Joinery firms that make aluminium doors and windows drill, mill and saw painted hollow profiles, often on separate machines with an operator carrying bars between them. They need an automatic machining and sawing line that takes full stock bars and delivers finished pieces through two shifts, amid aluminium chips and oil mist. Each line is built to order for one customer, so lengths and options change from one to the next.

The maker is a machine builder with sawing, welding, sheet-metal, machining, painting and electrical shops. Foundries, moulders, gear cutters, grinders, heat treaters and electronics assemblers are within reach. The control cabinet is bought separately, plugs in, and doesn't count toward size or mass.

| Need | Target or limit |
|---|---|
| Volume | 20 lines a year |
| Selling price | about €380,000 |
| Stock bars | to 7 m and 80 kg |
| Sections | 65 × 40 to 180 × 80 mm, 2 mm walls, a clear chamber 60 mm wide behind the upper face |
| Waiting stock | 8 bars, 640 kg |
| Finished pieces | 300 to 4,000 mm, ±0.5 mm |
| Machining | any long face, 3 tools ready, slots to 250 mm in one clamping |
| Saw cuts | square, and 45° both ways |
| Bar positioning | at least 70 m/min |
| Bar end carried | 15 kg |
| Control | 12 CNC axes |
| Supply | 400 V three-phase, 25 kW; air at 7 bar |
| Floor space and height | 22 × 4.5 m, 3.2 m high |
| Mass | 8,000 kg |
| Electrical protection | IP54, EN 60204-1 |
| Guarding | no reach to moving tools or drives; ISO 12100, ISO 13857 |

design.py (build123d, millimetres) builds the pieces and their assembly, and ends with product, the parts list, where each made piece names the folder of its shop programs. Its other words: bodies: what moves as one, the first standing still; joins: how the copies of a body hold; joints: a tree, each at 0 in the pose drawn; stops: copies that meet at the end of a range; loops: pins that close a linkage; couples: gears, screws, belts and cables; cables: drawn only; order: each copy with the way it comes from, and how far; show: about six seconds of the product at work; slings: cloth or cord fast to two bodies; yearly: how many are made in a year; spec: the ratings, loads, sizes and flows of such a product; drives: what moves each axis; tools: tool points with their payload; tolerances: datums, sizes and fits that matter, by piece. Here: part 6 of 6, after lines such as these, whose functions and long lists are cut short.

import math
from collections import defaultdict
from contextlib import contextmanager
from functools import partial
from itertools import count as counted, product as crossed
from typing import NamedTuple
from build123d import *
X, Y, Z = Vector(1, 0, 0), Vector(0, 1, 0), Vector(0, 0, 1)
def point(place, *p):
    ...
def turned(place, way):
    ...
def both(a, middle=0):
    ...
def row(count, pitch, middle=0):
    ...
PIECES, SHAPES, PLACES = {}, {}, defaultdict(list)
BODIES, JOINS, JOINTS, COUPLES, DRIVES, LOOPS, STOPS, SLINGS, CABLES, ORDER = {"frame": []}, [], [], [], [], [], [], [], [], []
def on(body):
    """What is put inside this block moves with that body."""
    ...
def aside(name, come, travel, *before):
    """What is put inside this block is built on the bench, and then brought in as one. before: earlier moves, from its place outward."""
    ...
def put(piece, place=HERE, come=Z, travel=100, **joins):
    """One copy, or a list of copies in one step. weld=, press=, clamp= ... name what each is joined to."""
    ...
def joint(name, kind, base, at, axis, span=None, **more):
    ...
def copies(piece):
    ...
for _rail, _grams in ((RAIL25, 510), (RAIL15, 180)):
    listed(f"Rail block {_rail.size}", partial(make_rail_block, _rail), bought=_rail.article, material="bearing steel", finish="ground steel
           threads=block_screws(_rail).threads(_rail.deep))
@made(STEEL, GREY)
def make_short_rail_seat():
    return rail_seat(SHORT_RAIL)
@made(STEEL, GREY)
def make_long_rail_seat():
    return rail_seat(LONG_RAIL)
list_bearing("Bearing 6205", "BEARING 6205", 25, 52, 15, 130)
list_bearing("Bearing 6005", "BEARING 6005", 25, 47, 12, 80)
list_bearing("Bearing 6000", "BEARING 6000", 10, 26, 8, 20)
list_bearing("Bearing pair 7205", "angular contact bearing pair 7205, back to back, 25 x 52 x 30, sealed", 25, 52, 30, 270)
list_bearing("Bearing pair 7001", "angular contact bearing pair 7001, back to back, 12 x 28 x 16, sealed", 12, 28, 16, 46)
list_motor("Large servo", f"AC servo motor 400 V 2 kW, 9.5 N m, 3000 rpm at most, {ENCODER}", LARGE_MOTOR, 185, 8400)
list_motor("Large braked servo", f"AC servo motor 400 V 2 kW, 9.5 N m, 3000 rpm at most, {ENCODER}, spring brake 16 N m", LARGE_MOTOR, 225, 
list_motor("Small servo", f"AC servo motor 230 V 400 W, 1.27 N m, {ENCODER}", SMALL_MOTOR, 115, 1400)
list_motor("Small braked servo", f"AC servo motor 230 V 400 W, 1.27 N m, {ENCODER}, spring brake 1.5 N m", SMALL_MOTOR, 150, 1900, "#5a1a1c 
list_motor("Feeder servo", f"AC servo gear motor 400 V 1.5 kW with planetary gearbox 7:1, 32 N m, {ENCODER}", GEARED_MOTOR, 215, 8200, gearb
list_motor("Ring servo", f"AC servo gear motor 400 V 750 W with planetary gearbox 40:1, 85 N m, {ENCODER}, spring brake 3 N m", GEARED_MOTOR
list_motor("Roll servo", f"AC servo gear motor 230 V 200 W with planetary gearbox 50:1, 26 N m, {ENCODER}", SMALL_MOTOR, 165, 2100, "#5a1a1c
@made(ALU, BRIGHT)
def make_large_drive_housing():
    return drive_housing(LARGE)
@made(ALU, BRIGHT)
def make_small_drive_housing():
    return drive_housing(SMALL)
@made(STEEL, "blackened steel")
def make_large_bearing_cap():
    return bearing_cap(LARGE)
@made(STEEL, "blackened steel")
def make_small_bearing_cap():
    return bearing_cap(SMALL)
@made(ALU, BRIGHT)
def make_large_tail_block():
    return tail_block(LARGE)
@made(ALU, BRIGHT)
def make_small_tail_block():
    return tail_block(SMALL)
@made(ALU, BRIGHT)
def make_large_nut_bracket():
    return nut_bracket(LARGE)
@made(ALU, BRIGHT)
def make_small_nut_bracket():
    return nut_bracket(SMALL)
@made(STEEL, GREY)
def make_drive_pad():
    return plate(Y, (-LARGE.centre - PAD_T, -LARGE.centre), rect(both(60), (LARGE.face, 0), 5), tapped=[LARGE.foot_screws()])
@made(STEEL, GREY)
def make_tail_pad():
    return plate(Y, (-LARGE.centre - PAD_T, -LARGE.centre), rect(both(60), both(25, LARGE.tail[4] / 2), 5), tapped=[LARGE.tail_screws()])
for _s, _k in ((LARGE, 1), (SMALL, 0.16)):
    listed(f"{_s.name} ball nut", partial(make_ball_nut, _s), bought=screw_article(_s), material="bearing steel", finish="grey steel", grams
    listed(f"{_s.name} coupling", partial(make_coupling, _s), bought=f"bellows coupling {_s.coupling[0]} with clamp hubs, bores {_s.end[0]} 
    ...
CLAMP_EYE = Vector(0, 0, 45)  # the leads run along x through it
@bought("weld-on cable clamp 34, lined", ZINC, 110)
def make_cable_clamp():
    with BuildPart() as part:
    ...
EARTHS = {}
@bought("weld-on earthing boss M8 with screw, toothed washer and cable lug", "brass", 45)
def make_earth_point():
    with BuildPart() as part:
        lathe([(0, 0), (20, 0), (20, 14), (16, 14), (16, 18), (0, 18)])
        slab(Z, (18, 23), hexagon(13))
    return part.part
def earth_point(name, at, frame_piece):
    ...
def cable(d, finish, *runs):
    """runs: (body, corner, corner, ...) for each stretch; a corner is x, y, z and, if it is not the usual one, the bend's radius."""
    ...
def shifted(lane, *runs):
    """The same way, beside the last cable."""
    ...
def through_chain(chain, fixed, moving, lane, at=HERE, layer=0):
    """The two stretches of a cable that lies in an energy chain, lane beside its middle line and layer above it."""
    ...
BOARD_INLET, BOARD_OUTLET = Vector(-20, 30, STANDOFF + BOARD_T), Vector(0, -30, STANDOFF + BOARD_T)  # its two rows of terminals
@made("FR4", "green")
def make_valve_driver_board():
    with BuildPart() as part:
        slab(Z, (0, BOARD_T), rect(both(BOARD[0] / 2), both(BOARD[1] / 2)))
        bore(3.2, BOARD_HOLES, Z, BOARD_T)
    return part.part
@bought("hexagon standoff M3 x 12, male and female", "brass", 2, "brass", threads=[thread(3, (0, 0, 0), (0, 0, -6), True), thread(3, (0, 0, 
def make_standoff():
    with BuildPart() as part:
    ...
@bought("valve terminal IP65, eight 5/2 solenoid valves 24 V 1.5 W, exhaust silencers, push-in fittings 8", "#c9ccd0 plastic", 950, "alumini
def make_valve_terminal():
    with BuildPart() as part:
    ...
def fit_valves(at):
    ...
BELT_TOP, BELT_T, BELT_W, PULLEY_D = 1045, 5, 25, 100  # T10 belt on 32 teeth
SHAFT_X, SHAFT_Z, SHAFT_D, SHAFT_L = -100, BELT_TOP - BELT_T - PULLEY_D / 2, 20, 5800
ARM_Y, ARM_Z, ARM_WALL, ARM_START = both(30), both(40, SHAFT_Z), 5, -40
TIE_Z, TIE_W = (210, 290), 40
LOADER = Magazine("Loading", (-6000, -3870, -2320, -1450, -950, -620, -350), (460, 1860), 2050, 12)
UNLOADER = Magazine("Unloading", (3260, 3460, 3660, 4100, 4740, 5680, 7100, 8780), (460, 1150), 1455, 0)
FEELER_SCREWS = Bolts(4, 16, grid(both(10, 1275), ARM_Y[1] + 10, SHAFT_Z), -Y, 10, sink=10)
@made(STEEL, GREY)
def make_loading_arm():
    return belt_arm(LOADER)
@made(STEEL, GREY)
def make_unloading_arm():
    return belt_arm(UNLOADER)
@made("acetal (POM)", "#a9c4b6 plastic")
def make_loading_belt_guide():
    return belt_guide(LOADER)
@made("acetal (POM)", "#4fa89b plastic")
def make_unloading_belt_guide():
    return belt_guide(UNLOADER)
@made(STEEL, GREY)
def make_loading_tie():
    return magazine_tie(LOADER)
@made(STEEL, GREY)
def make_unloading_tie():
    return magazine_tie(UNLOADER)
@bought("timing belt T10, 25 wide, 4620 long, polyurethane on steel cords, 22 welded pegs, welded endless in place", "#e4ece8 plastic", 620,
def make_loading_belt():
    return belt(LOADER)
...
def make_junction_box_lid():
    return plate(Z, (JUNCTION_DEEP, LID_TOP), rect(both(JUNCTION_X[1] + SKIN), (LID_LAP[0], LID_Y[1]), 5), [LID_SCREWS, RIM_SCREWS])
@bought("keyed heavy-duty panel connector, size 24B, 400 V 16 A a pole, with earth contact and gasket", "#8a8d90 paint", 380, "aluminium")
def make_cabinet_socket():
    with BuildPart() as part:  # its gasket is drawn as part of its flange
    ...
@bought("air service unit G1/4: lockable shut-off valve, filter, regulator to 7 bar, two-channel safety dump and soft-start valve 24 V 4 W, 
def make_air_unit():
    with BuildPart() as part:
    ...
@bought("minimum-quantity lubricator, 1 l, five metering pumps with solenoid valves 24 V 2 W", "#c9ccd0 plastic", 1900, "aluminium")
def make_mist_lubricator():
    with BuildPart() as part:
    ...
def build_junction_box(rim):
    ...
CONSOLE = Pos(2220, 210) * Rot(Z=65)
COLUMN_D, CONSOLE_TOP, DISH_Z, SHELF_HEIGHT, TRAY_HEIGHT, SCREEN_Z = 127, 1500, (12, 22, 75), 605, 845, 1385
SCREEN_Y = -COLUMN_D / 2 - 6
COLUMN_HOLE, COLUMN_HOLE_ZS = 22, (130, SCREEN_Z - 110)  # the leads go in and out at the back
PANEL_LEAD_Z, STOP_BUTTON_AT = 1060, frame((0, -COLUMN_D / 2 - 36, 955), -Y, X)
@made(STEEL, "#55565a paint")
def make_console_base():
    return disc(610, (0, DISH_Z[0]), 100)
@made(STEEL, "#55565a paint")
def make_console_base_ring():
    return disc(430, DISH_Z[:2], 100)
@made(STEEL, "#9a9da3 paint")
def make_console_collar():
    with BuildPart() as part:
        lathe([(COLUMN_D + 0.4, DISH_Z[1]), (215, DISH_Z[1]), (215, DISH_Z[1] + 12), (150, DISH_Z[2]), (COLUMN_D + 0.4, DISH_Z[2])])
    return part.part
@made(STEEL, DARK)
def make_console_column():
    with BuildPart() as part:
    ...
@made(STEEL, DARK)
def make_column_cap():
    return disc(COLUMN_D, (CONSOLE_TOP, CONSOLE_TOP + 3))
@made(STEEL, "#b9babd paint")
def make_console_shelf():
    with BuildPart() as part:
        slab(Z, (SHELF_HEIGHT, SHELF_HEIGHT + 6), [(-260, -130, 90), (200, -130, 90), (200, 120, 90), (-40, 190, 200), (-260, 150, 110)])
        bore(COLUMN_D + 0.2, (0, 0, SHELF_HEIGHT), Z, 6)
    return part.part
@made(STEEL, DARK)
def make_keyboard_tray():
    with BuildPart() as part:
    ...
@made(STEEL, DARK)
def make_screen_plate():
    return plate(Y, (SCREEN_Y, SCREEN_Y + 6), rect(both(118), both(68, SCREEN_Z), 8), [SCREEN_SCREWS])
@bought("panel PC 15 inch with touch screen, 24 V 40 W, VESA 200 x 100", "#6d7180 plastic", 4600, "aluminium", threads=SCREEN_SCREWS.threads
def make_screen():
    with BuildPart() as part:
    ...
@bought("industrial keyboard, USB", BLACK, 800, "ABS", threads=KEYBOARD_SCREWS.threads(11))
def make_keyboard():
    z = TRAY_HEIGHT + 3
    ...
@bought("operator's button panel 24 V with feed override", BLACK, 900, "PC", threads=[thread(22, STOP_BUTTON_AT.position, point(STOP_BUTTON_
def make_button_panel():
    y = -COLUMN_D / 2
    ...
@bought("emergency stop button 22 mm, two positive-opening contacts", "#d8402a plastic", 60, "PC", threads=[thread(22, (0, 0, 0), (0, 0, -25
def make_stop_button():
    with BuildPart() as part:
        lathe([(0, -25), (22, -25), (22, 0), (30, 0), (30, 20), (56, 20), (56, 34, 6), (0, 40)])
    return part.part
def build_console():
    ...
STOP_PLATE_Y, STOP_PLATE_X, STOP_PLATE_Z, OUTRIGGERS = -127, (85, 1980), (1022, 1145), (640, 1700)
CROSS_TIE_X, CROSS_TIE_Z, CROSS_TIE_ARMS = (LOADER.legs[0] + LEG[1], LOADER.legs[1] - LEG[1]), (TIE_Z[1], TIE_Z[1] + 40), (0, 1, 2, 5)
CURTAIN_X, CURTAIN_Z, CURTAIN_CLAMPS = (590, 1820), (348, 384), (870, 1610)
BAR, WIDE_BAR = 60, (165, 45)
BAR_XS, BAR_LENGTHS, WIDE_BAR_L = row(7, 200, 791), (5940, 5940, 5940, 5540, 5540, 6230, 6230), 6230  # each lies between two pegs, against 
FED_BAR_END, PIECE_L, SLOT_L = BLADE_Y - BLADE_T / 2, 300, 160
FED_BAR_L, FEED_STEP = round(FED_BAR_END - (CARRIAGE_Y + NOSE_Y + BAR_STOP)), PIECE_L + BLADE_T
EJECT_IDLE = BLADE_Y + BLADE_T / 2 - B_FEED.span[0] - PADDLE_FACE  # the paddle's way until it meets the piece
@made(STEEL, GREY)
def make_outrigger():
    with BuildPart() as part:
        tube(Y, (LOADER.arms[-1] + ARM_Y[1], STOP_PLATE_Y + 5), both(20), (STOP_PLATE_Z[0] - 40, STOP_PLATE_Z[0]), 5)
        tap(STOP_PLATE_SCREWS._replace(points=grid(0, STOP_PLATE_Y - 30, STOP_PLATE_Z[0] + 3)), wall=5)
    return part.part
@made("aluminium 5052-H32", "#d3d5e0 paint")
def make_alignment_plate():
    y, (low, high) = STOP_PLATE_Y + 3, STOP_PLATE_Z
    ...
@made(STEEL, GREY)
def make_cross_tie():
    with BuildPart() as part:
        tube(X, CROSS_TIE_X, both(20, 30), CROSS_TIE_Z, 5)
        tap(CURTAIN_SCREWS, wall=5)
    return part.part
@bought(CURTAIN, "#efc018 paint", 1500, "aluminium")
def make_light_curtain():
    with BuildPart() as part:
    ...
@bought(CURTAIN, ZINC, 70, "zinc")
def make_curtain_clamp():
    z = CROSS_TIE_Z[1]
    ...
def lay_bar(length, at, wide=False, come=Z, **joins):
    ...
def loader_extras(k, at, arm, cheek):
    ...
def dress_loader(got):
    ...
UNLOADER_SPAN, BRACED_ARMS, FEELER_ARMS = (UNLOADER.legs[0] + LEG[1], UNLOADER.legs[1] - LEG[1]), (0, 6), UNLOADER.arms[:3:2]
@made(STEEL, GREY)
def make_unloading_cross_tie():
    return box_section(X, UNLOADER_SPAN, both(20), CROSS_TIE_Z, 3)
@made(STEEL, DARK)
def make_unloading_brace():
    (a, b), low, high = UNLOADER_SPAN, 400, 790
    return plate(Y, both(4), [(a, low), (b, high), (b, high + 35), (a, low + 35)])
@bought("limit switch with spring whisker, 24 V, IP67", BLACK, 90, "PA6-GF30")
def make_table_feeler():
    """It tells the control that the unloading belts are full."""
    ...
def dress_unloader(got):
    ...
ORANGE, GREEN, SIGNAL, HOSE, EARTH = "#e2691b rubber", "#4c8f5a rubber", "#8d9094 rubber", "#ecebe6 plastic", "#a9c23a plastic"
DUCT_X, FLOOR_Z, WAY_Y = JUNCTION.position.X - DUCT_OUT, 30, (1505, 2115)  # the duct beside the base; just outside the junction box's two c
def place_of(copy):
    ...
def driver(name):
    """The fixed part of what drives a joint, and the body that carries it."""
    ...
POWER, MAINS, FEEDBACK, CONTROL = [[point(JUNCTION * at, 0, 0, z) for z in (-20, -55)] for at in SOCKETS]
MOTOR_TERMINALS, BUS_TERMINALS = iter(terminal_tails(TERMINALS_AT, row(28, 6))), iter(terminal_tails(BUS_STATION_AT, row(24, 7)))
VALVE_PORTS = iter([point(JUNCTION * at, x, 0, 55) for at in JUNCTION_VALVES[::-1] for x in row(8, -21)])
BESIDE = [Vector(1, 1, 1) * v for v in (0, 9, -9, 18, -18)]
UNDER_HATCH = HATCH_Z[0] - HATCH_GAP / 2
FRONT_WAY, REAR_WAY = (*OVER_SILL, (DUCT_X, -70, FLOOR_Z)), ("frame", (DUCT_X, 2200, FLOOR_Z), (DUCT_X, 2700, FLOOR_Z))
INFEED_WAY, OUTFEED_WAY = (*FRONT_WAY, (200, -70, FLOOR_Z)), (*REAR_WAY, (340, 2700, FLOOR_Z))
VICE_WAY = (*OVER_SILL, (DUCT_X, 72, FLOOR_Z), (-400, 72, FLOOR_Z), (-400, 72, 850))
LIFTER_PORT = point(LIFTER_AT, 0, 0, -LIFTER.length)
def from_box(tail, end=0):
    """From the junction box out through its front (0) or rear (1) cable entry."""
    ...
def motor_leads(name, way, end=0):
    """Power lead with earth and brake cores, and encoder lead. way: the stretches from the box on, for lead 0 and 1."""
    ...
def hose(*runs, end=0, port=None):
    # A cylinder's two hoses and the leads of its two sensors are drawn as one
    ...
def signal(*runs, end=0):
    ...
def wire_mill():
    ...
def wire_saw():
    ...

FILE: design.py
def wire_vices():
    cap, z = VICE_AIR_AT.position.X - VICE_AIR.length, FEED_Z + VICE_AIR_AT.position.Z
    hose(VICE_WAY, ("frame", (-400, VICE_YS[0], z), (cap, VICE_YS[0], z)))
    top = point(place_of(driver("top clamp")[0]), 0, 0, -CLAMP_AIR.length)
    hose(*shifted(BESIDE[2], VICE_WAY), ("frame", (-412, top.Y, z), (-412, top.Y, top.Z + 80), top + Z * 80, top))
    for k, y in enumerate(VICE_YS[1:]):
        hose(("frame", (-370, WAY_Y[0] + 10 * k, 680), (-370, WAY_Y[0] + 10 * k, z), (-370, y, z), (cap, y, z)))
    eye, wall = point(B_CLAMP, CLAMP_EYE), REAR_SKIN[0] - LINING - 6
    hose(("frame", (-600, 2300, 800), (eye.X, 2300, eye.Z + 75), eye + Z * 75, (eye.X, eye.Y, 400, 200)), ("outfeed B", (cap - 45, B_Y, 400, 200), (cap - 45, B_Y, z), (cap, B_Y, z)), end=1)
    z = sum(EJECTOR_Z) / 2
    hose(("frame", (DUCT_X, wall, 760), (DUCT_X, wall, z), (EJECTOR_X, wall, z), (EJECTOR_X, EJECTOR_Y[0], z)), end=1)
    port, x, middle, high = DROP_AT + Vector(0, -56, 130), DROP_X[1] + 11, EJECTOR_POSE + EJECTOR_STROKE / 2 - 56, BAY_Z[1] - 10  # the paddle's hose hangs from the bay's roof
    hose(("frame", (DUCT_X + 12, wall, 772), (DUCT_X + 12, wall, z - 12), (250, wall, z - 12), (250, 2540, z - 12), (250, 2540, high), (250, middle, high), (x, middle, high), (x, middle, 1400, 150)),
         ("ejector", (x, port.Y - 70, 1400), port - Y * 70, port), end=1)
    shared = next(VALVE_PORTS)  # the outfeed rollers rise together
    for k, y in enumerate(OUT_ROLLERS):
        hose(*shifted(BESIDE[k % 5], REAR_WAY, ("frame", (-120, 2900, FLOOR_Z), (-120, y, FLOOR_Z))), ("frame", LIFTER_PORT + Vector(0, y, -150), LIFTER_PORT + Y * y), end=1, port=shared)
    motor_leads("outfeed B", lambda k: shifted(BESIDE[k], OUTFEED_WAY, ("frame", (340, 3375 + 28 * k, FLOOR_Z), (340, 3375 + 28 * k, 760))), end=1)


def wire_feeder():
    def to_carriage(lane):
        x = FEED_CHAIN.middle + lane
        return [*shifted(X * lane / 2, FRONT_WAY), ("frame", (x, -70, FLOOR_Z + 100), (x, -70, TRAY_Z[1] + 6), (x, FEED_CHAIN.corners[0][0] + 150, TRAY_Z[1] + 6)),
                *through_chain(FEED_CHAIN, "frame", "feeder", lane), ("feeder", (x, CARRIAGE_Y + 300, FEED_CHAIN.corners[-1][1]))]

    def over_deck(x, cross, layer=0):
        y = CARRIAGE_Y + DECK_SLOT.Y + cross
        return [("feeder", (x, y, CROSS_CHAIN.corners[0][1] - layer)), *through_chain(CROSS_CHAIN, "feeder", "gripper cross", cross, CARRIAGE, layer),
                ("gripper cross", (-115, y, CROSS_CHAIN.corners[-1][1] + layer))]

    def to_ram(lane, cross):
        x, y = DECK_SLOT.X + lane / 4, CARRIAGE_Y + DECK_SLOT.Y + cross
        return [*to_carriage(lane), ("feeder", (x, CARRIAGE_Y + 300, 1000), (x, y, 1000)), *over_deck(x, cross)]

    def to_head(lane, cross):
        x, y = LIFT_CHAIN.corners[0][0], CARRIAGE_Y + LIFT_CHAIN.middle + cross
        return [*to_ram(lane, cross), ("gripper cross", (-115, y, 1385), (x, y, 1385)), *through_chain(LIFT_CHAIN, "gripper cross", "gripper lift", cross, CARRIAGE),
                ("gripper lift", (LIFT_X[0], y, 1290))]

    motor_leads("feeder", lambda k: [*to_carriage(-38 + 9 * k), ("feeder", *[(-620 - 12 * k, CARRIAGE_Y + y, z) for y, z in ((300, 930), (-130, 1000), (-130, 1287 + 43 * k))])])
    motor_leads("gripper cross", lambda k: [*to_carriage(-20 + 9 * k), ("feeder", (-650 - 23 * k, CARRIAGE_Y + 300, 950), (-650 - 23 * k, CARRIAGE_Y + 300, 1170))])
    motor_leads("gripper lift", lambda k: [*to_ram(-2 + 9 * k, -18 + 36 * k), ("gripper cross", *[(x, CARRIAGE_Y + y, 1232 - 12 * k) for x, y in ((-115, 36 * k - 43), (-58, 50), (-58, 320))])])
    motor_leads("gripper roll", lambda k: [*to_head(16 + 9 * k, -10 + 10 * k), ("gripper lift", (190, CARRIAGE_Y - 30 + 10 * k, 1290), (200, CARRIAGE_Y + 146 + 33 * k, 1250))])
    tail = point(CARRIAGE * JAW_AIR_AT, 0, 0, -JAW_AIR.length)
    hose(*to_head(33, 10), ("gripper lift", tail + Vector(0, -80, 140)), ("gripper roll", tail - Y * 80, tail))
    plug, outlet = [point(CARRIAGE * OILER_AT, x, 0, 100) for x in both(10)]
    signal(*to_ram(40, 10), ("gripper cross", (-115, CARRIAGE_Y + 15, 1430), (-115, CARRIAGE_Y + 15, plug.Z + 115), plug + Z * 115, plug))
    drip = Vector(PITCH_X - 2, CARRIAGE_Y + DECK_SLOT.Y, RAIL_Z + RACK / 2)  # the oil line ends at the rack, ahead of the pinion
    cable(4, HOSE, ("feeder", drip, drip - X * 32), *over_deck(drip.X - 32, 0, 10), ("gripper cross", (-107, CARRIAGE_Y + 15, 1430), (-107, CARRIAGE_Y + 15, plug.Z + 105), outlet + Z * 105, outlet))


def wire_magazines():
    for m, way, end in ((LOADER, INFEED_WAY, 0), (UNLOADER, OUTFEED_WAY, 1)):
        box, station = Vector(SHAFT_X + 155, m.arms[3] + 77, SHAFT_Z - 195), Pos(m.idler, m.arms[-1]) * STOP_STATION
        for k, (tail, finish) in enumerate(((next(MOTOR_TERMINALS), ORANGE), (FEEDBACK, GREEN))):
            cable((10, 7)[k], finish, from_box(tail, end), *shifted(BESIDE[k], way), *shifted(Y * 20 * k, ("frame", (170, box.Y, FLOOR_Z), box + X * 115, box)))
        gland = point(station, 34, 6, 26)
        signal(*shifted(BESIDE[2], way), ("frame", (240, math.copysign(3000, gland.Y), FLOOR_Z), (240, gland.Y + 70, FLOOR_Z), (gland.X, gland.Y + 70, FLOOR_Z), gland + Y * 70, gland), end=end)
    for y in FEELER_ARMS:
        gland = Vector(sum(p.X for p in FEELER_SCREWS.points) / 2, y + ARM_Y[1] + 10, SHAFT_Z - 25)
        signal(*shifted(BESIDE[3], OUTFEED_WAY), ("frame", (358, y + 100, FLOOR_Z), (gland.X, y + 100, FLOOR_Z), gland - Z * 100, gland), end=1)
    near = TROUGH_PLACES[0].position.Y
    for k, (y, x) in enumerate(zip(ROLLERS, row(8, 21))):
        start, lane = point(TROUGH_VALVES, x, 0, 55), 300 + 10 * k
        bundle = [(lane, near - 40, 500), (lane - 20, near - 130 + 8 * k, 620), (lane + 60, near - 50 + 4 * k, 900), (lane - 60, near + 70, 890)] if k < 4 else [(lane, y - 150, 500), (lane, y - 50, 600)]
        cable(8, HOSE, ("frame", start, (lane, start.Y, start.Z), (lane, start.Y - 30 * (k < 4), 500), *bundle, (215, y, 620) if k else (200, y + 120, 560),
                        LIFTER_PORT + Vector(0, y, -130), LIFTER_PORT + Y * y))
    for y in (LOADER.arms[CROSS_TIE_ARMS[0]] + 40, LOADER.arms[CROSS_TIE_ARMS[-1]] + 30):
        end = Vector(CURTAIN_X[0] - 8, y, sum(CURTAIN_Z) / 2)
        x, z = CROSS_TIE_X[0] + TIE_W / 2, TIE_Z[0] - 5  # under the magazine's tie
        signal(*shifted(BESIDE[4], INFEED_WAY), ("frame", (x, -110, 12), (x, -200, z), (x, y + 150, z), (x + 45, y + 100, z), end + Vector(-27, 90, 0), end - X * 37, end))


def wire_supplies():
    for tail, at, x, d, finish in ((POWER, TERMINALS_AT, -40, 12, ORANGE), (MAINS, TERMINALS_AT, 40, 12, ORANGE), (CONTROL, BUS_STATION_AT, 60, 10, SIGNAL)):
        cable(d, finish, ("frame", tail[0], tail[0] + X * 64, *[point(JUNCTION * at, x, y, 18) for y in (-110, -45)]))
    outlet, along = point(AIR_UNIT_AT, 62, 0, 29), (*INFEED_WAY, (350, -100, 500))
    air = ("frame", outlet, outlet - Y * 60, (outlet.X, outlet.Y - 60, UNDER_HATCH), (-900, outlet.Y - 60, UNDER_HATCH))
    cable(10, HOSE, air, ("frame", (-780, WAY_Y[0], 255), (DUCT_X, WAY_Y[0], 255)), *shifted(BESIDE[3], along),
          ("frame", (368, TROUGH_VALVES.position.Y + 260, 518), point(TROUGH_VALVES, 180, 20, 8), point(TROUGH_VALVES, 104, 20, 8)))
    for board, at, end in zip(JUNCTION_BOARDS, [*[JUNCTION * p for p in JUNCTION_VALVES], TROUGH_VALVES], (1, 0, 0)):
        plug, inlet, last = point(JUNCTION * board, BOARD_OUTLET), point(JUNCTION * board, BOARD_INLET), [point(at, 0, y, 40) for y in (110, 38)]
        cable(7, SIGNAL, ("frame", *next(BUS_TERMINALS), inlet - X * 58, inlet))
        if at is TROUGH_VALVES:
            cable(7, SIGNAL, from_box([plug, plug - X * 40]), along, ("frame", (330, last[0].Y + 160, 500), (330, last[0].Y + 160, last[0].Z), *last))
        else:
            cable(7, SIGNAL, from_box([plug, plug - X * 40], end), ("frame", (last[0].X, WAY_Y[end], last[0].Z), *last))
            cable(10, HOSE, air, ("frame", (-900, outlet.Y - 60, 600), *[point(at, -x if end else x, 20, z) for x, z in ((174, 200), (174, 8), (104, 8))]))
    for at, corners in ((AIR_UNIT_AT, ((-140, 120, 29), (42, 120, 29), (42, 62, 29))), (LUBRICATOR_AT, ((-110, -40, 29), (-60, -40, 29)))):
        last = [point(at, p) for p in corners]
        signal(("frame", (-800, 2160, UNDER_HATCH), (-1200, last[0].Y, UNDER_HATCH), (last[0].X, last[0].Y, UNDER_HATCH), *last), end=1)

    # Earth: from the sockets to the base, and from there to each frame
    lug = lambda name: [point(EARTHS[name], 0, 0, 16) - Z * down for down in (8, 60)]
    for tail in (POWER, MAINS):
        cable(6, EARTH, ("frame", *tail, *lug("base")[::-1]))
    for name, way, end in (("feeder", FRONT_WAY, 0), ("loading", (*INFEED_WAY, (478, -60, FLOOR_Z)), 0), ("unloading", (*OUTFEED_WAY, (340, BAY_Y[1] + 50, FLOOR_Z)), 1),
                           ("cabin", ("frame", (DUCT_X, 2220, 150)), 1)):
        cable(6, EARTH, from_box([*lug("base"), lug("base")[1] - X * 45], end), *shifted(BESIDE[2], way), ("frame", *lug(name)[::-1]))


def wire_guards():
    roof = ("frame", (-1120, WAY_Y[1], 600), (-1120, 2230, 2340))
    lamp, beacon = point(LAMP_AT, -280, 0, -105), BEACON_AT.position
    signal(roof, ("frame", (-1120, lamp.Y, lamp.Z), lamp), end=1)
    signal(roof, ("frame", (900, 2230, 2340), (900, beacon.Y, sum(TOP_RAIL_Z) / 2), (beacon.X, beacon.Y, sum(TOP_RAIL_Z) / 2, 20), beacon), end=1)
    for k, y in enumerate(DOOR_YS):
        switch = Vector(RIGHT_RAIL_X[0] - 16, y[0] + INTERLOCK_Y, TOP_RAIL_Z[0] - 24)
        signal(*shifted(BESIDE[k + 1], roof, ("frame", (880, 2230, 2340))), ("frame", switch - X * 70, switch), end=1)
    keys = ((60, -155, TRAY_HEIGHT + 12), (60, SCREEN_Y - 20, TRAY_HEIGHT + 12), (60, SCREEN_Y - 20, SCREEN_Z - 135))
    cable(4, "black rubber", ("frame", *[point(CONSOLE, p) for p in keys]))
    low, high = COLUMN_HOLE_ZS
    inside = [(0, 500, FLOOR_Z), (0, 180, low), (0, 20, low)]
    for k, last in enumerate(([(0, 20, high), (0, 130, high), (150, 60, high), (150, SCREEN_Y, high)], [(0, 20, PANEL_LEAD_Z), (0, -COLUMN_D / 2, PANEL_LEAD_Z)])):
        signal(*shifted(BESIDE[k + 1], INFEED_WAY), ("frame", (1300, -60, FLOOR_Z), *[point(CONSOLE, Vector(p) + X * (8 * k - 4)) for p in inside], *[point(CONSOLE, p) for p in last]))


def wire_photocell():
    plug = point(place_of("Photocell-1"), PHOTOCELL_PLUG)
    signal(*shifted(BESIDE[1], VICE_WAY), ("frame", (-391, plug.Y, plug.Z - 100), plug - Z * 100, plug))

# ================================================================ the line, in the order in which it is built
with aside("central base", Z, 100):
    bridge_sill, base_rungs, base_sides = build_base()
    build_bridge(bridge_sill)
    build_vice_frames(base_rungs)
    box = put("Junction box", JUNCTION, -X, weld=base_sides[0])
    put("Valve pad", [JUNCTION * at for at in JUNCTION_VALVES], Z, 30, weld=box)
    earth_point("base", JUNCTION * Pos(212, 25, JUNCTION_T), box)
    box_rim = put("Junction box rim", JUNCTION, -X, 30, weld=box)
    for x in (JUNCTION_X[0] - SKIN, JUNCTION_X[1]):
        end = put("Junction box end", JUNCTION * Pos(X=x), -X, 130, weld=[box, box_rim])
        put("Cable entry", JUNCTION * Pos(X=x), turned(JUNCTION, X), 12, press=end)
    put("Machine foot", [PORTAL * Pos(p.X, p.Y) for p in BASE_FEET] + [Pos(B_X, B_POST_Y)], -Z)
build_mill()
build_saw()
build_vices()
build_junction_box(box_rim)
lay_trays(base_sides)
build_cabin()
rack = build_feeder_frame()
fit_valves(TROUGH_VALVES)
for k, y in enumerate(ROLLERS):
    lifting_roller(f"roller {k + 1}", y, "Roller")
for k, y in enumerate(CHAIN_ROLLERS):
    chain_roller(f"chain roller {k + 1}", y)
loader = build_magazine(LOADER, loader_extras)
jaw = build_carriage(rack)
dress_loader(loader)
build_fence()
for k, y in enumerate(OUT_ROLLERS):
    lifting_roller(f"outfeed roller {k + 1}", y, "Outfeed roller")
dress_unloader(build_magazine(UNLOADER))
build_console()
for x, length in zip(BAR_XS, BAR_LENGTHS):
    under = [name for name, y in zip(loader["belt"], LOADER.arms) if y > STOP_PLATE_Y - length]
    lay_bar(length, Pos(x, STOP_PLATE_Y, BELT_TOP), length == WIDE_BAR_L, rests=under)
with on("bar"):
    lay_bar(FED_BAR_L, Pos(0, FED_BAR_END, FEED_Z), come=Y)
with on("cut piece"):
    lay_bar(PIECE_L, Pos(0, FED_BAR_END + FEED_STEP, FEED_Z))
joint("bar", "slide", "frame", (BAR / 2, VICE_YS[0], FEED_Z), Y, (0, FEED_STEP), loose=True, after={"outfeed B": B_FEED.span[0]})
joint("cut piece", "slide", "outfeed B", (BAR / 2, B_Y, FEED_Z), Y, (0, EJECTOR_STROKE - EJECT_IDLE), loose=True)
build_ejector()
close_bay()
for wire in (wire_mill, wire_saw, wire_feeder, wire_vices, wire_magazines, wire_supplies, wire_guards, wire_photocell):
    wire()

if __name__ == "__main__":
    assembly = Compound(children=[
        *copies("Rail block 25"),  # Rail block 25
        *copies("Rail block 15"),  # Rail block 15
        *copies("Short rail seat"),  # Short rail seat
        *copies("Long rail seat"),  # Long rail seat
        *copies("Bearing 6205 inner ring"),  # Bearing 6205 inner ring
        *copies("Bearing 6205 outer ring"),  # Bearing 6205 outer ring
        *copies("Bearing 6005 inner ring"),  # Bearing 6005 inner ring
        *copies("Bearing 6005 outer ring"),  # Bearing 6005 outer ring
        *copies("Bearing 6000 inner ring"),  # Bearing 6000 inner ring
        *copies("Bearing 6000 outer ring"),  # Bearing 6000 outer ring
        *copies("Bearing pair 7205 inner ring"),  # Bearing pair 7205 inner ring
        *copies("Bearing pair 7205 outer ring"),  # Bearing pair 7205 outer ring
        *copies("Bearing pair 7001 inner ring"),  # Bearing pair 7001 inner ring
        *copies("Bearing pair 7001 outer ring"),  # Bearing pair 7001 outer ring
        *copies("Large servo case"),  # Large servo case
        *copies("Large servo shaft"),  # Large servo shaft
        *copies("Large braked servo case"),  # Large braked servo case
        *copies("Large braked servo shaft"),  # Large braked servo shaft
        *copies("Small servo case"),  # Small servo case
        *copies("Small servo shaft"),  # Small servo shaft
        *copies("Small braked servo case"),  # Small braked servo case
        *copies("Small braked servo shaft"),  # Small braked servo shaft
        *copies("Feeder servo case"),  # Feeder servo case
        *copies("Feeder servo shaft"),  # Feeder servo shaft
        *copies("Ring servo case"),  # Ring servo case
        *copies("Ring servo shaft"),  # Ring servo shaft
        *copies("Roll servo case"),  # Roll servo case
        *copies("Roll servo shaft"),  # Roll servo shaft
        *copies("Large drive housing"),  # Large drive housing
        *copies("Small drive housing"),  # Small drive housing
        *copies("Large bearing cap"),  # Large bearing cap
        *copies("Small bearing cap"),  # Small bearing cap
        *copies("Large tail block"),  # Large tail block
        *copies("Small tail block"),  # Small tail block
        *copies("Large nut bracket"),  # Large nut bracket
        *copies("Small nut bracket"),  # Small nut bracket
        *copies("Drive pad"),  # Drive pad
        *copies("Tail pad"),  # Tail pad
        *copies("Large ball nut"),  # Large ball nut
        *copies("Large coupling"),  # Large coupling
        *copies("Large lock nut"),  # Large lock nut
        *copies("Large screw buffer"),  # Large screw buffer
        *copies("Small ball nut"),  # Small ball nut
        *copies("Small coupling"),  # Small coupling
        *copies("Small lock nut"),  # Small lock nut
        *copies("Small screw buffer"),  # Small screw buffer
        *copies("Cable clamp"),  # Cable clamp
        *copies("Earth point"),  # Earth point
        *copies("Valve driver board"),  # Valve driver board
        *copies("Standoff"),  # Standoff
        *copies("Valve terminal"),  # Valve terminal
        *copies("Loading arm"),  # Loading arm
        *copies("Unloading arm"),  # Unloading arm
        *copies("Loading belt guide"),  # Loading belt guide
        *copies("Unloading belt guide"),  # Unloading belt guide
        *copies("Loading tie"),  # Loading tie
        *copies("Unloading tie"),  # Unloading tie
        *copies("Loading belt"),  # Loading belt
        *copies("Unloading belt"),  # Unloading belt
        *copies("Leg"),  # Leg
        *copies("Trough leg"),  # Trough leg
        *copies("Lifting lug"),  # Lifting lug
        *copies("Leg foot plate"),  # Leg foot plate
        *copies("Leg cheek"),  # Leg cheek
        *copies("Tapped leg cheek"),  # Tapped leg cheek
        *copies("Leg foot"),  # Leg foot
        *copies("Drive cheek"),  # Drive cheek
        *copies("Idler cheek"),  # Idler cheek
        *copies("Cover stud"),  # Cover stud
        *copies("Cover band"),  # Cover band
        *copies("Cover side"),  # Cover side
        *copies("Belt guard"),  # Belt guard
        *copies("Stop button bracket"),  # Stop button bracket
        *copies("Stop button station"),  # Stop button station
        *copies("Shaft bearing housing"),  # Shaft bearing housing
        *copies("Pulley key"),  # Pulley key
        *copies("Shaft bearing insert"),  # Shaft bearing insert
        *copies("Drive pulley"),  # Drive pulley
        *copies("Idler pulley"),  # Idler pulley
        *copies("Idler sleeve"),  # Idler sleeve
        *copies("Magazine shaft"),  # Magazine shaft
        *copies("Magazine motor"),  # Magazine motor
        *copies("Magazine motor hub"),  # Magazine motor hub
        *copies("Feeder chain"),  # Feeder chain
        *copies("Beam section"),  # Beam section
        *copies("Splice plate"),  # Splice plate
        *copies("Base link"),  # Base link
        *copies("Front feeder seat"),  # Front feeder seat
        *copies("Rear feeder seat"),  # Rear feeder seat
        *copies("Rack"),  # Rack
        *copies("Feeder pinion"),  # Feeder pinion
        *copies("Stand column"),  # Stand column
        *copies("Stand sole"),  # Stand sole
        *copies("Sole cap"),  # Sole cap
        *copies("Foot pad"),  # Foot pad
        *copies("Machine foot"),  # Machine foot
        *copies("Stand plate"),  # Stand plate
        *copies("Beam pad"),  # Beam pad
        *copies("Tray spacer"),  # Tray spacer
        *copies("Tie post"),  # Tie post
        *copies("Anchor chain tray"),  # Anchor chain tray
        *copies("Rear tie"),  # Rear tie
        *copies("Low tie"),  # Low tie
        *copies("Trough bracket"),  # Trough bracket
        *copies("Cable trough"),  # Cable trough
        *copies("Valve pad"),  # Valve pad
        *copies("Buffer stop"),  # Buffer stop
        *copies("Feeder buffer"),  # Feeder buffer
        *copies("Roller bracket"),  # Roller bracket
        *copies("Bracket flange"),  # Bracket flange
        *copies("Bracket pad"),  # Bracket pad
        *copies("Lifter head"),  # Lifter head
        *copies("Lifter cylinder"),  # Lifter cylinder
        *copies("Lifter rods"),  # Lifter rods
        *copies("Roller fork"),  # Roller fork
        *copies("Twin roller fork"),  # Twin roller fork
        *copies("Roller axle"),  # Roller axle
        *copies("Roller"),  # Roller
        *copies("Outfeed roller"),  # Outfeed roller
        *copies("Chain roller bracket"),  # Chain roller bracket
        *copies("Pin shelf"),  # Pin shelf
        *copies("Guide pin"),  # Guide pin
        *copies("Jaw cylinder"),  # Jaw cylinder
        *copies("Jaw piston"),  # Jaw piston
        *copies("Cross chain"),  # Cross chain
        *copies("Lift chain"),  # Lift chain
        *copies("Carriage deck"),  # Carriage deck
        *copies("Chain hanger"),  # Chain hanger
        *copies("Rail riser"),  # Rail riser
        *copies("Ram foot"),  # Ram foot
        *copies("Ram"),  # Ram
        *copies("Ram gusset"),  # Ram gusset
        *copies("Cross chain shelf"),  # Cross chain shelf
        *copies("Lift chain shelf"),  # Lift chain shelf
        *copies("Upright"),  # Upright
        *copies("Oiler"),  # Oiler
        *copies("Lift plate"),  # Lift plate
        *copies("Lift chain tab"),  # Lift chain tab
        *copies("Gripper head"),  # Gripper head
        *copies("Roll motor plate"),  # Roll motor plate
        *copies("Roll gear"),  # Roll gear
        *copies("Jaw cylinder flange"),  # Jaw cylinder flange
        *copies("Jaw spacer"),  # Jaw spacer
        *copies("Dog screw"),  # Dog screw
        *copies("Roll pinion"),  # Roll pinion
        *copies("Arm flange"),  # Arm flange
        *copies("Gripper arm"),  # Gripper arm
        *copies("Arm rib"),  # Arm rib
        *copies("Arm tip"),  # Arm tip
        *copies("Roll tube"),  # Roll tube
        *copies("Rear roll journal"),  # Rear roll journal
        *copies("Front roll journal"),  # Front roll journal
        *copies("Fixed jaw"),  # Fixed jaw
        *copies("Moving jaw"),  # Moving jaw
        *copies("Pull block"),  # Pull block
        *copies("Jaw pin"),  # Jaw pin
        *copies("Pull rod"),  # Pull rod
        *copies("Portal chain"),  # Portal chain
        *copies("Front base side"),  # Front base side
        *copies("Rear base side"),  # Rear base side
        *copies("Bridge sill"),  # Bridge sill
        *copies("Base rung"),  # Base rung
        *copies("Drive bed"),  # Drive bed
        *copies("Deck post"),  # Deck post
        *copies("Chip deck"),  # Chip deck
        *copies("Chip pan"),  # Chip pan
        *copies("Portal chain bracket"),  # Portal chain bracket
        *copies("Slide chain"),  # Slide chain
        *copies("Portal sole"),  # Portal sole
        *copies("Way cover"),  # Way cover
        *copies("Portal column"),  # Portal column
        *copies("Portal gusset"),  # Portal gusset
        *copies("Portal beam"),  # Portal beam
        *copies("Sensor box"),  # Sensor box
        *copies("Portal spine"),  # Portal spine
        *copies("Yoke tube"),  # Yoke tube
        *copies("Slide chain bracket"),  # Slide chain bracket
        *copies("Yoke side"),  # Yoke side
        *copies("Yoke horn"),  # Yoke horn
        *copies("Cross slide"),  # Cross slide
        *copies("Slewing inner ring"),  # Slewing inner ring
        *copies("Slewing gear ring"),  # Slewing gear ring
        *copies("Ring pinion"),  # Ring pinion
        *copies("Drum post"),  # Drum post
        *copies("Cable drum"),  # Cable drum
        *copies("Advance cylinder"),  # Advance cylinder
        *copies("Advance piston"),  # Advance piston
        *copies("Ring plate"),  # Ring plate
        *copies("Spindle saddle"),  # Spindle saddle
        *copies("Saddle lug"),  # Saddle lug
        *copies("Cutter nozzle"),  # Cutter nozzle
        *copies("Spindle case"),  # Spindle case
        *copies("Spindle rotor"),  # Spindle rotor
        *copies("Collet"),  # Collet
        *copies("End mill"),  # End mill
        *copies("Ring chain"),  # Ring chain
        *copies("Wheel arm"),  # Wheel arm
        *copies("Wheel plate"),  # Wheel plate
        *copies("Wheel axle"),  # Wheel axle
        *copies("Axle end washer"),  # Axle end washer
        *copies("Chain wheel"),  # Chain wheel
        *copies("Wheel flange"),  # Wheel flange
        *copies("Chain post"),  # Chain post
        *copies("Chain guide"),  # Chain guide
        *copies("Drum lug"),  # Drum lug
        *copies("Bridge chain"),  # Bridge chain
        *copies("Stroke chain"),  # Stroke chain
        *copies("Saw motor case"),  # Saw motor case
        *copies("Saw motor shaft"),  # Saw motor shaft
        *copies("Bridge post"),  # Bridge post
        *copies("Upper bridge beam"),  # Upper bridge beam
        *copies("Lower bridge beam"),  # Lower bridge beam
        *copies("Saw chain bracket"),  # Saw chain bracket
        *copies("Saw cross plate"),  # Saw cross plate
        *copies("Riser tube"),  # Riser tube
        *copies("Saw slide plate"),  # Saw slide plate
        *copies("Swivel shelf"),  # Swivel shelf
        *copies("Shelf gusset"),  # Shelf gusset
        *copies("Swivel servo case"),  # Swivel servo case
        *copies("Swivel output flange"),  # Swivel output flange
        *copies("Saw head top"),  # Saw head top
        *copies("Saw hanger"),  # Saw hanger
        *copies("Jack lug"),  # Jack lug
        *copies("Washer M8"),  # Washer M8
        *copies("Arbor quill"),  # Arbor quill
        *copies("Saw arbor"),  # Saw arbor
        *copies("Arbor spacer"),  # Arbor spacer
        *copies("Arbor key"),  # Arbor key
        *copies("Blade flange"),  # Blade flange
        *copies("Saw blade"),  # Saw blade
        *copies("Saw pulley"),  # Saw pulley
        *copies("Saw belt"),  # Saw belt
        *copies("Hood band"),  # Hood band
        *copies("Blade nozzle"),  # Blade nozzle
        *copies("Hood side"),  # Hood side
        *copies("Hood boss"),  # Hood boss
        *copies("Scrap tray"),  # Scrap tray
        *copies("Scrap tray end"),  # Scrap tray end
        *copies("Vice cylinder"),  # Vice cylinder
        *copies("Vice piston"),  # Vice piston
        *copies("Clamp cylinder"),  # Clamp cylinder
        *copies("Clamp rods"),  # Clamp rods
        *copies("Vice body"),  # Vice body
        *copies("Vice fence"),  # Vice fence
        *copies("Photocell"),  # Photocell
        *copies("Vice slide"),  # Vice slide
        *copies("Vice pad"),  # Vice pad
        *copies("Vice seat"),  # Vice seat
        *copies("Infeed vice post"),  # Infeed vice post
        *copies("Vice beam post"),  # Vice beam post
        *copies("Vice beam"),  # Vice beam
        *copies("Clamp post"),  # Clamp post
        *copies("Clamp pad"),  # Clamp pad
        *copies("Inner vice bed"),  # Inner vice bed
        *copies("Outer vice bed"),  # Outer vice bed
        *copies("Inner bed post"),  # Inner bed post
        *copies("Outer bed post"),  # Outer bed post
        *copies("Table post"),  # Table post
        *copies("Outfeed table"),  # Outfeed table
        *copies("Screw cover"),  # Screw cover
        *copies("Vice carriage plate"),  # Vice carriage plate
        *copies("Vice carriage rib"),  # Vice carriage rib
        *copies("Fence beam"),  # Fence beam
        *copies("Fence post"),  # Fence post
        *copies("Ejector beam"),  # Ejector beam
        *copies("Ejector cylinder"),  # Ejector cylinder
        *copies("Ejector carriage"),  # Ejector carriage
        *copies("Ejector bracket"),  # Ejector bracket
        *copies("Paddle cylinder"),  # Paddle cylinder
        *copies("Paddle rods"),  # Paddle rods
        *copies("Ejector paddle"),  # Ejector paddle
        *copies("Cabin post"),  # Cabin post
        *copies("Cabin foot plate"),  # Cabin foot plate
        *copies("Corner post"),  # Corner post
        *copies("Corner foot plate"),  # Corner foot plate
        *copies("Middle post"),  # Middle post
        *copies("Front top rail"),  # Front top rail
        *copies("Front sill"),  # Front sill
        *copies("Left rail"),  # Left rail
        *copies("Right top rail"),  # Right top rail
        *copies("Kick rail"),  # Kick rail
        *copies("Rear rail"),  # Rear rail
        *copies("Ejector rail"),  # Ejector rail
        *copies("Front panel"),  # Front panel
        *copies("Front skirt"),  # Front skirt
        *copies("Left panel"),  # Left panel
        *copies("Extraction spigot"),  # Extraction spigot
        *copies("Hatch"),  # Hatch
        *copies("Hatch strip"),  # Hatch strip
        *copies("Rear panel"),  # Rear panel
        *copies("Bay side"),  # Bay side
        *copies("Bay roof"),  # Bay roof
        *copies("Left bay cover"),  # Left bay cover
        *copies("Right bay cover"),  # Right bay cover
        *copies("Rear lining"),  # Rear lining
        *copies("Left lining"),  # Left lining
        *copies("Front lining"),  # Front lining
        *copies("Roof"),  # Roof
        *copies("Roof box"),  # Roof box
        *copies("Roof box end"),  # Roof box end
        *copies("Front pane"),  # Front pane
        *copies("Left pane"),  # Left pane
        *copies("Door stile"),  # Door stile
        *copies("Narrow door rail"),  # Narrow door rail
        *copies("Wide door rail"),  # Wide door rail
        *copies("Narrow door pane"),  # Narrow door pane
        *copies("Wide door pane"),  # Wide door pane
        *copies("Hinge pin half"),  # Hinge pin half
        *copies("Hinge socket half"),  # Hinge socket half
        *copies("Door handle"),  # Door handle
        *copies("Door interlock"),  # Door interlock
        *copies("Interlock plate"),  # Interlock plate
        *copies("Beacon stem"),  # Beacon stem
        *copies("Green beacon lens"),  # Green beacon lens
        *copies("Amber beacon lens"),  # Amber beacon lens
        *copies("Red beacon lens"),  # Red beacon lens
        *copies("Cabin lamp"),  # Cabin lamp
        *copies("Junction box"),  # Junction box
        *copies("Junction box rim"),  # Junction box rim
        *copies("Bus station"),  # Bus station
        *copies("Terminal strip"),  # Terminal strip
        *copies("Lid seal"),  # Lid seal
        *copies("Junction box end"),  # Junction box end
        *copies("Cable entry"),  # Cable entry
        *copies("Junction box lid"),  # Junction box lid
        *copies("Cabinet socket"),  # Cabinet socket
        *copies("Air unit"),  # Air unit
        *copies("Mist lubricator"),  # Mist lubricator
        *copies("Console base"),  # Console base
        *copies("Console base ring"),  # Console base ring
        *copies("Console collar"),  # Console collar
        *copies("Console column"),  # Console column
        *copies("Column cap"),  # Column cap
        *copies("Console shelf"),  # Console shelf
        *copies("Keyboard tray"),  # Keyboard tray
        *copies("Screen plate"),  # Screen plate
        *copies("Screen"),  # Screen
        *copies("Keyboard"),  # Keyboard
        *copies("Button panel"),  # Button panel
        *copies("Stop button"),  # Stop button
        *copies("Outrigger"),  # Outrigger
        *copies("Alignment plate"),  # Alignment plate
        *copies("Cross tie"),  # Cross tie
        *copies("Light curtain"),  # Light curtain
        *copies("Curtain clamp"),  # Curtain clamp
        *copies("Unloading cross tie"),  # Unloading cross tie
        *copies("Unloading brace"),  # Unloading brace
        *copies("Table feeler"),  # Table feeler
        *copies("Dowel 5x12"),  # Dowel 5x12
        *copies("Rail 25 x 1000"),  # Rail 25 x 1000
        *copies("Cap screw M6x20"),  # Cap screw M6x20
        *copies("Ball screw 32 x 452"),  # Ball screw 32 x 452
        *copies("Cap screw M8x25"),  # Cap screw M8x25
        *copies("Cap screw M5x16"),  # Cap screw M5x16
        *copies("Cap screw M8x30"),  # Cap screw M8x30
        *copies("Cap screw M8x110"),  # Cap screw M8x110
        *copies("Cap screw M6x25"),  # Cap screw M6x25
        *copies("Button screw M5x12"),  # Button screw M5x12
        *copies("Ball screw 32 x 534"),  # Ball screw 32 x 534
        *copies("Cap screw M10x55"),  # Cap screw M10x55
        *copies("Dowel 10x35"),  # Dowel 10x35
        *copies("Set screw M6x8"),  # Set screw M6x8
        *copies("Hexagon bolt M10x110"),  # Hexagon bolt M10x110
        *copies("Dowel 12x120"),  # Dowel 12x120
        *copies("Rail 25 x 330"),  # Rail 25 x 330
        *copies("Cap screw M5x20"),  # Cap screw M5x20
        *copies("Cap screw M6x16"),  # Cap screw M6x16
        *copies("Cap screw M6x60"),  # Cap screw M6x60
        *copies("Hexagon bolt M8x16"),  # Hexagon bolt M8x16
        *copies("Hexagon bolt M12x25"),  # Hexagon bolt M12x25
        *copies("Rail 25 x 1420"),  # Rail 25 x 1420
        *copies("Ball screw 32 x 1012"),  # Ball screw 32 x 1012
        *copies("Ball screw 32 x 759"),  # Ball screw 32 x 759
        *copies("Cap screw M8x35"),  # Cap screw M8x35
        *copies("Rail 15 x 300"),  # Rail 15 x 300
        *copies("Cap screw M4x16"),  # Cap screw M4x16
        *copies("Cap screw M4x45"),  # Cap screw M4x45
        *copies("Countersunk screw M5x20"),  # Countersunk screw M5x20
        *copies("Hexagon bolt M8x80"),  # Hexagon bolt M8x80
        *copies("Ball screw 32 x 922"),  # Ball screw 32 x 922
        *copies("Nut M6"),  # Nut M6
        *copies("Cap screw M3x10"),  # Cap screw M3x10
        *copies("Cap screw M4x12"),  # Cap screw M4x12
        *copies("Cap screw M4x60"),  # Cap screw M4x60
        *copies("Grommet 22"),  # Grommet 22
        *copies("Rail 25 x 3960"),  # Rail 25 x 3960
        *copies("Rail 25 x 2520"),  # Rail 25 x 2520
        *copies("Nut M10"),  # Nut M10
        *copies("Hexagon bolt M10x25"),  # Hexagon bolt M10x25
        *copies("Hexagon bolt M10x80"),  # Hexagon bolt M10x80
        *copies("Rail 15 x 380"),  # Rail 15 x 380
        *copies("Ball screw 16 x 268"),  # Ball screw 16 x 268
        *copies("Cap screw M5x60"),  # Cap screw M5x60
        *copies("Cap screw M6x120"),  # Cap screw M6x120
        *copies("Cap screw M10x35"),  # Cap screw M10x35
        *copies("Bar 5940"),  # Bar 5940
        *copies("Bar 5540"),  # Bar 5540
        *copies("Wide bar 6230"),  # Wide bar 6230
        *copies("Bar 4378"),  # Bar 4378
        *copies("Bar 300"),  # Bar 300
    ])

product = {
    "name": "Through-feed machining and sawing line for aluminium profiles",
    "yearly": 20,

    "pieces": {name: entry for name, entry in PIECES.items() if PLACES[name]},
    # The bar in work and the piece cut from it lie loose on rollers and vices: the jaw moves the one, the outfeed vice and the paddle the other.
    # Ranges are each axis's whole travel; the control keeps saw, spindles and gripper off the vices and the loaded bar.
    "bodies": BODIES, "joins": JOINS, "joints": JOINTS, "stops": STOPS, "couples": COUPLES, "loops": LOOPS, "slings": SLINGS, "drives": DRIVES, "order": ORDER,
    "tolerances": {"together": [["Gripper head", "Lift plate"], ["Vice body", "Vice seat"], ["Splice plate", "Beam section"], ["Ring plate", "Drum post"]]},
    # The control cabinet, with main switch, 50 A fuses and a breaker for each drive, stands apart and is left out; its leads end at four keyed sockets.
    # 400 V three-phase with earth, first socket, to the terminal strip: twelve servo channels with their brake outputs (orange leads: 1.5 kW to 2 kW axes
    #   4 A, peak 12 A; 200 W to 750 W axes 2.6 A, peak 8 A; the 230 V motors between phase and neutral).
    # 400 V with earth, second socket, to the terminal strip: four spindle inverters (5.6 kW, 12 A; two run at once), the saw's (3 kW, 6.4 A) and two for the belts (2 A).
    # 5 V, 0.3 A from each drive, third socket: the encoders (green leads). The spindles' encoders and thermistors share their orange leads.
    # 24 V, 10 A and the safety fieldbus, fourth socket, to the bus station (grey leads). Its outputs work three fused valve driver boards (0.5 A each) for 20 valves,
    #   lamp (0.75 A), beacon, oiler and mist lubricator; it feeds the panel PC (1.7 A). Its inputs read the button panel, two table feelers
    #   both sensors of each cylinder, whose leads run with the hoses; the sensor box on the portal reads those of the four spindle slides.
    # Three stop buttons, two door interlocks and two light curtains go to safe inputs, on two channels. The safety controller then brakes the axes, takes their
    #   torque off, drops the mains contactor, sets the brakes and opens the dump valve; the spindle slides' rod locks close, and the vices stay shut on their
    #   check valves. The doors unlock at standstill.
    # Earth, 16 mm2, green and yellow: base, cabin, feeder and both magazines each have their boss; each motor has its core; the console takes 24 V only.
    # Air, 7 bar, from the service unit: three valve terminals, and white hoses to each cylinder. Forces are given at 6 bar. Oil mist goes to each cutter and the blade.
    "cables": CABLES,
    "tools": [{"on": jaw, "at": list(point(CARRIAGE * NOSE, 0, BAR_STOP + 15, TONGUE_Z[1])), "payload_kg": 15}],
    "spec": {"grams": 7000000, "volts": 400, "watts": 25000, "ip": 54},
    "show": [
        {"move": {"vice 3": BAR - JAW_OPEN, "vice 4": BAR - JAW_OPEN, "saw motor": 360, "ring": -45, "loading shaft": 4}, "seconds": 0.5},
        {"move": {"saw H": 520, "saw motor": 1800}, "seconds": 0.6},
        {"move": {"saw H": 0, "saw motor": 3240}, "seconds": 0.4},
        {"move": {"vice 3": 0, "outfeed B": B_FEED.span[0], "saw P": 200, "saw swivel": 45}, "seconds": 0.7},
        {"move": {"vice 4": 0, "paddle": DROP_STROKE, "feeder": FEED_STEP, "bar": FEED_STEP, "mill Y": BAR / 2 - RING.position.X, "mill X": -SLOT_L / 2}, "seconds": 0.6},
        {"move": {"ejector": EJECT_IDLE, "vice 1": BAR - JAW_OPEN, "vice 2": BAR - JAW_OPEN, "top clamp": 75, "mill Z": 80, "spindle 3 advance": ADVANCE.stroke, "spindle 3": 1440}, "seconds": 0.5},
        {"move": {"ejector": EJECTOR_STROKE, "cut piece": EJECTOR_STROKE - EJECT_IDLE, "mill X": SLOT_L / 2, "spindle 3": 4320}, "seconds": 0.8},
        {"move": {"vice 1": 0, "vice 2": 0, "top clamp": 0, "mill Z": 0, "spindle 3 advance": 0, "paddle": 0, "jaw pull": 4}, "seconds": 0.4},
        {"move": {"feeder": -5000, "ring": 135, "mill X": 0, "ejector": 0, "unloading shaft": 180}, "seconds": 1.2},
        {"move": {"gripper lift": 100, "gripper cross": 100, "gripper roll": 45}, "seconds": 0.5},
    ],
}
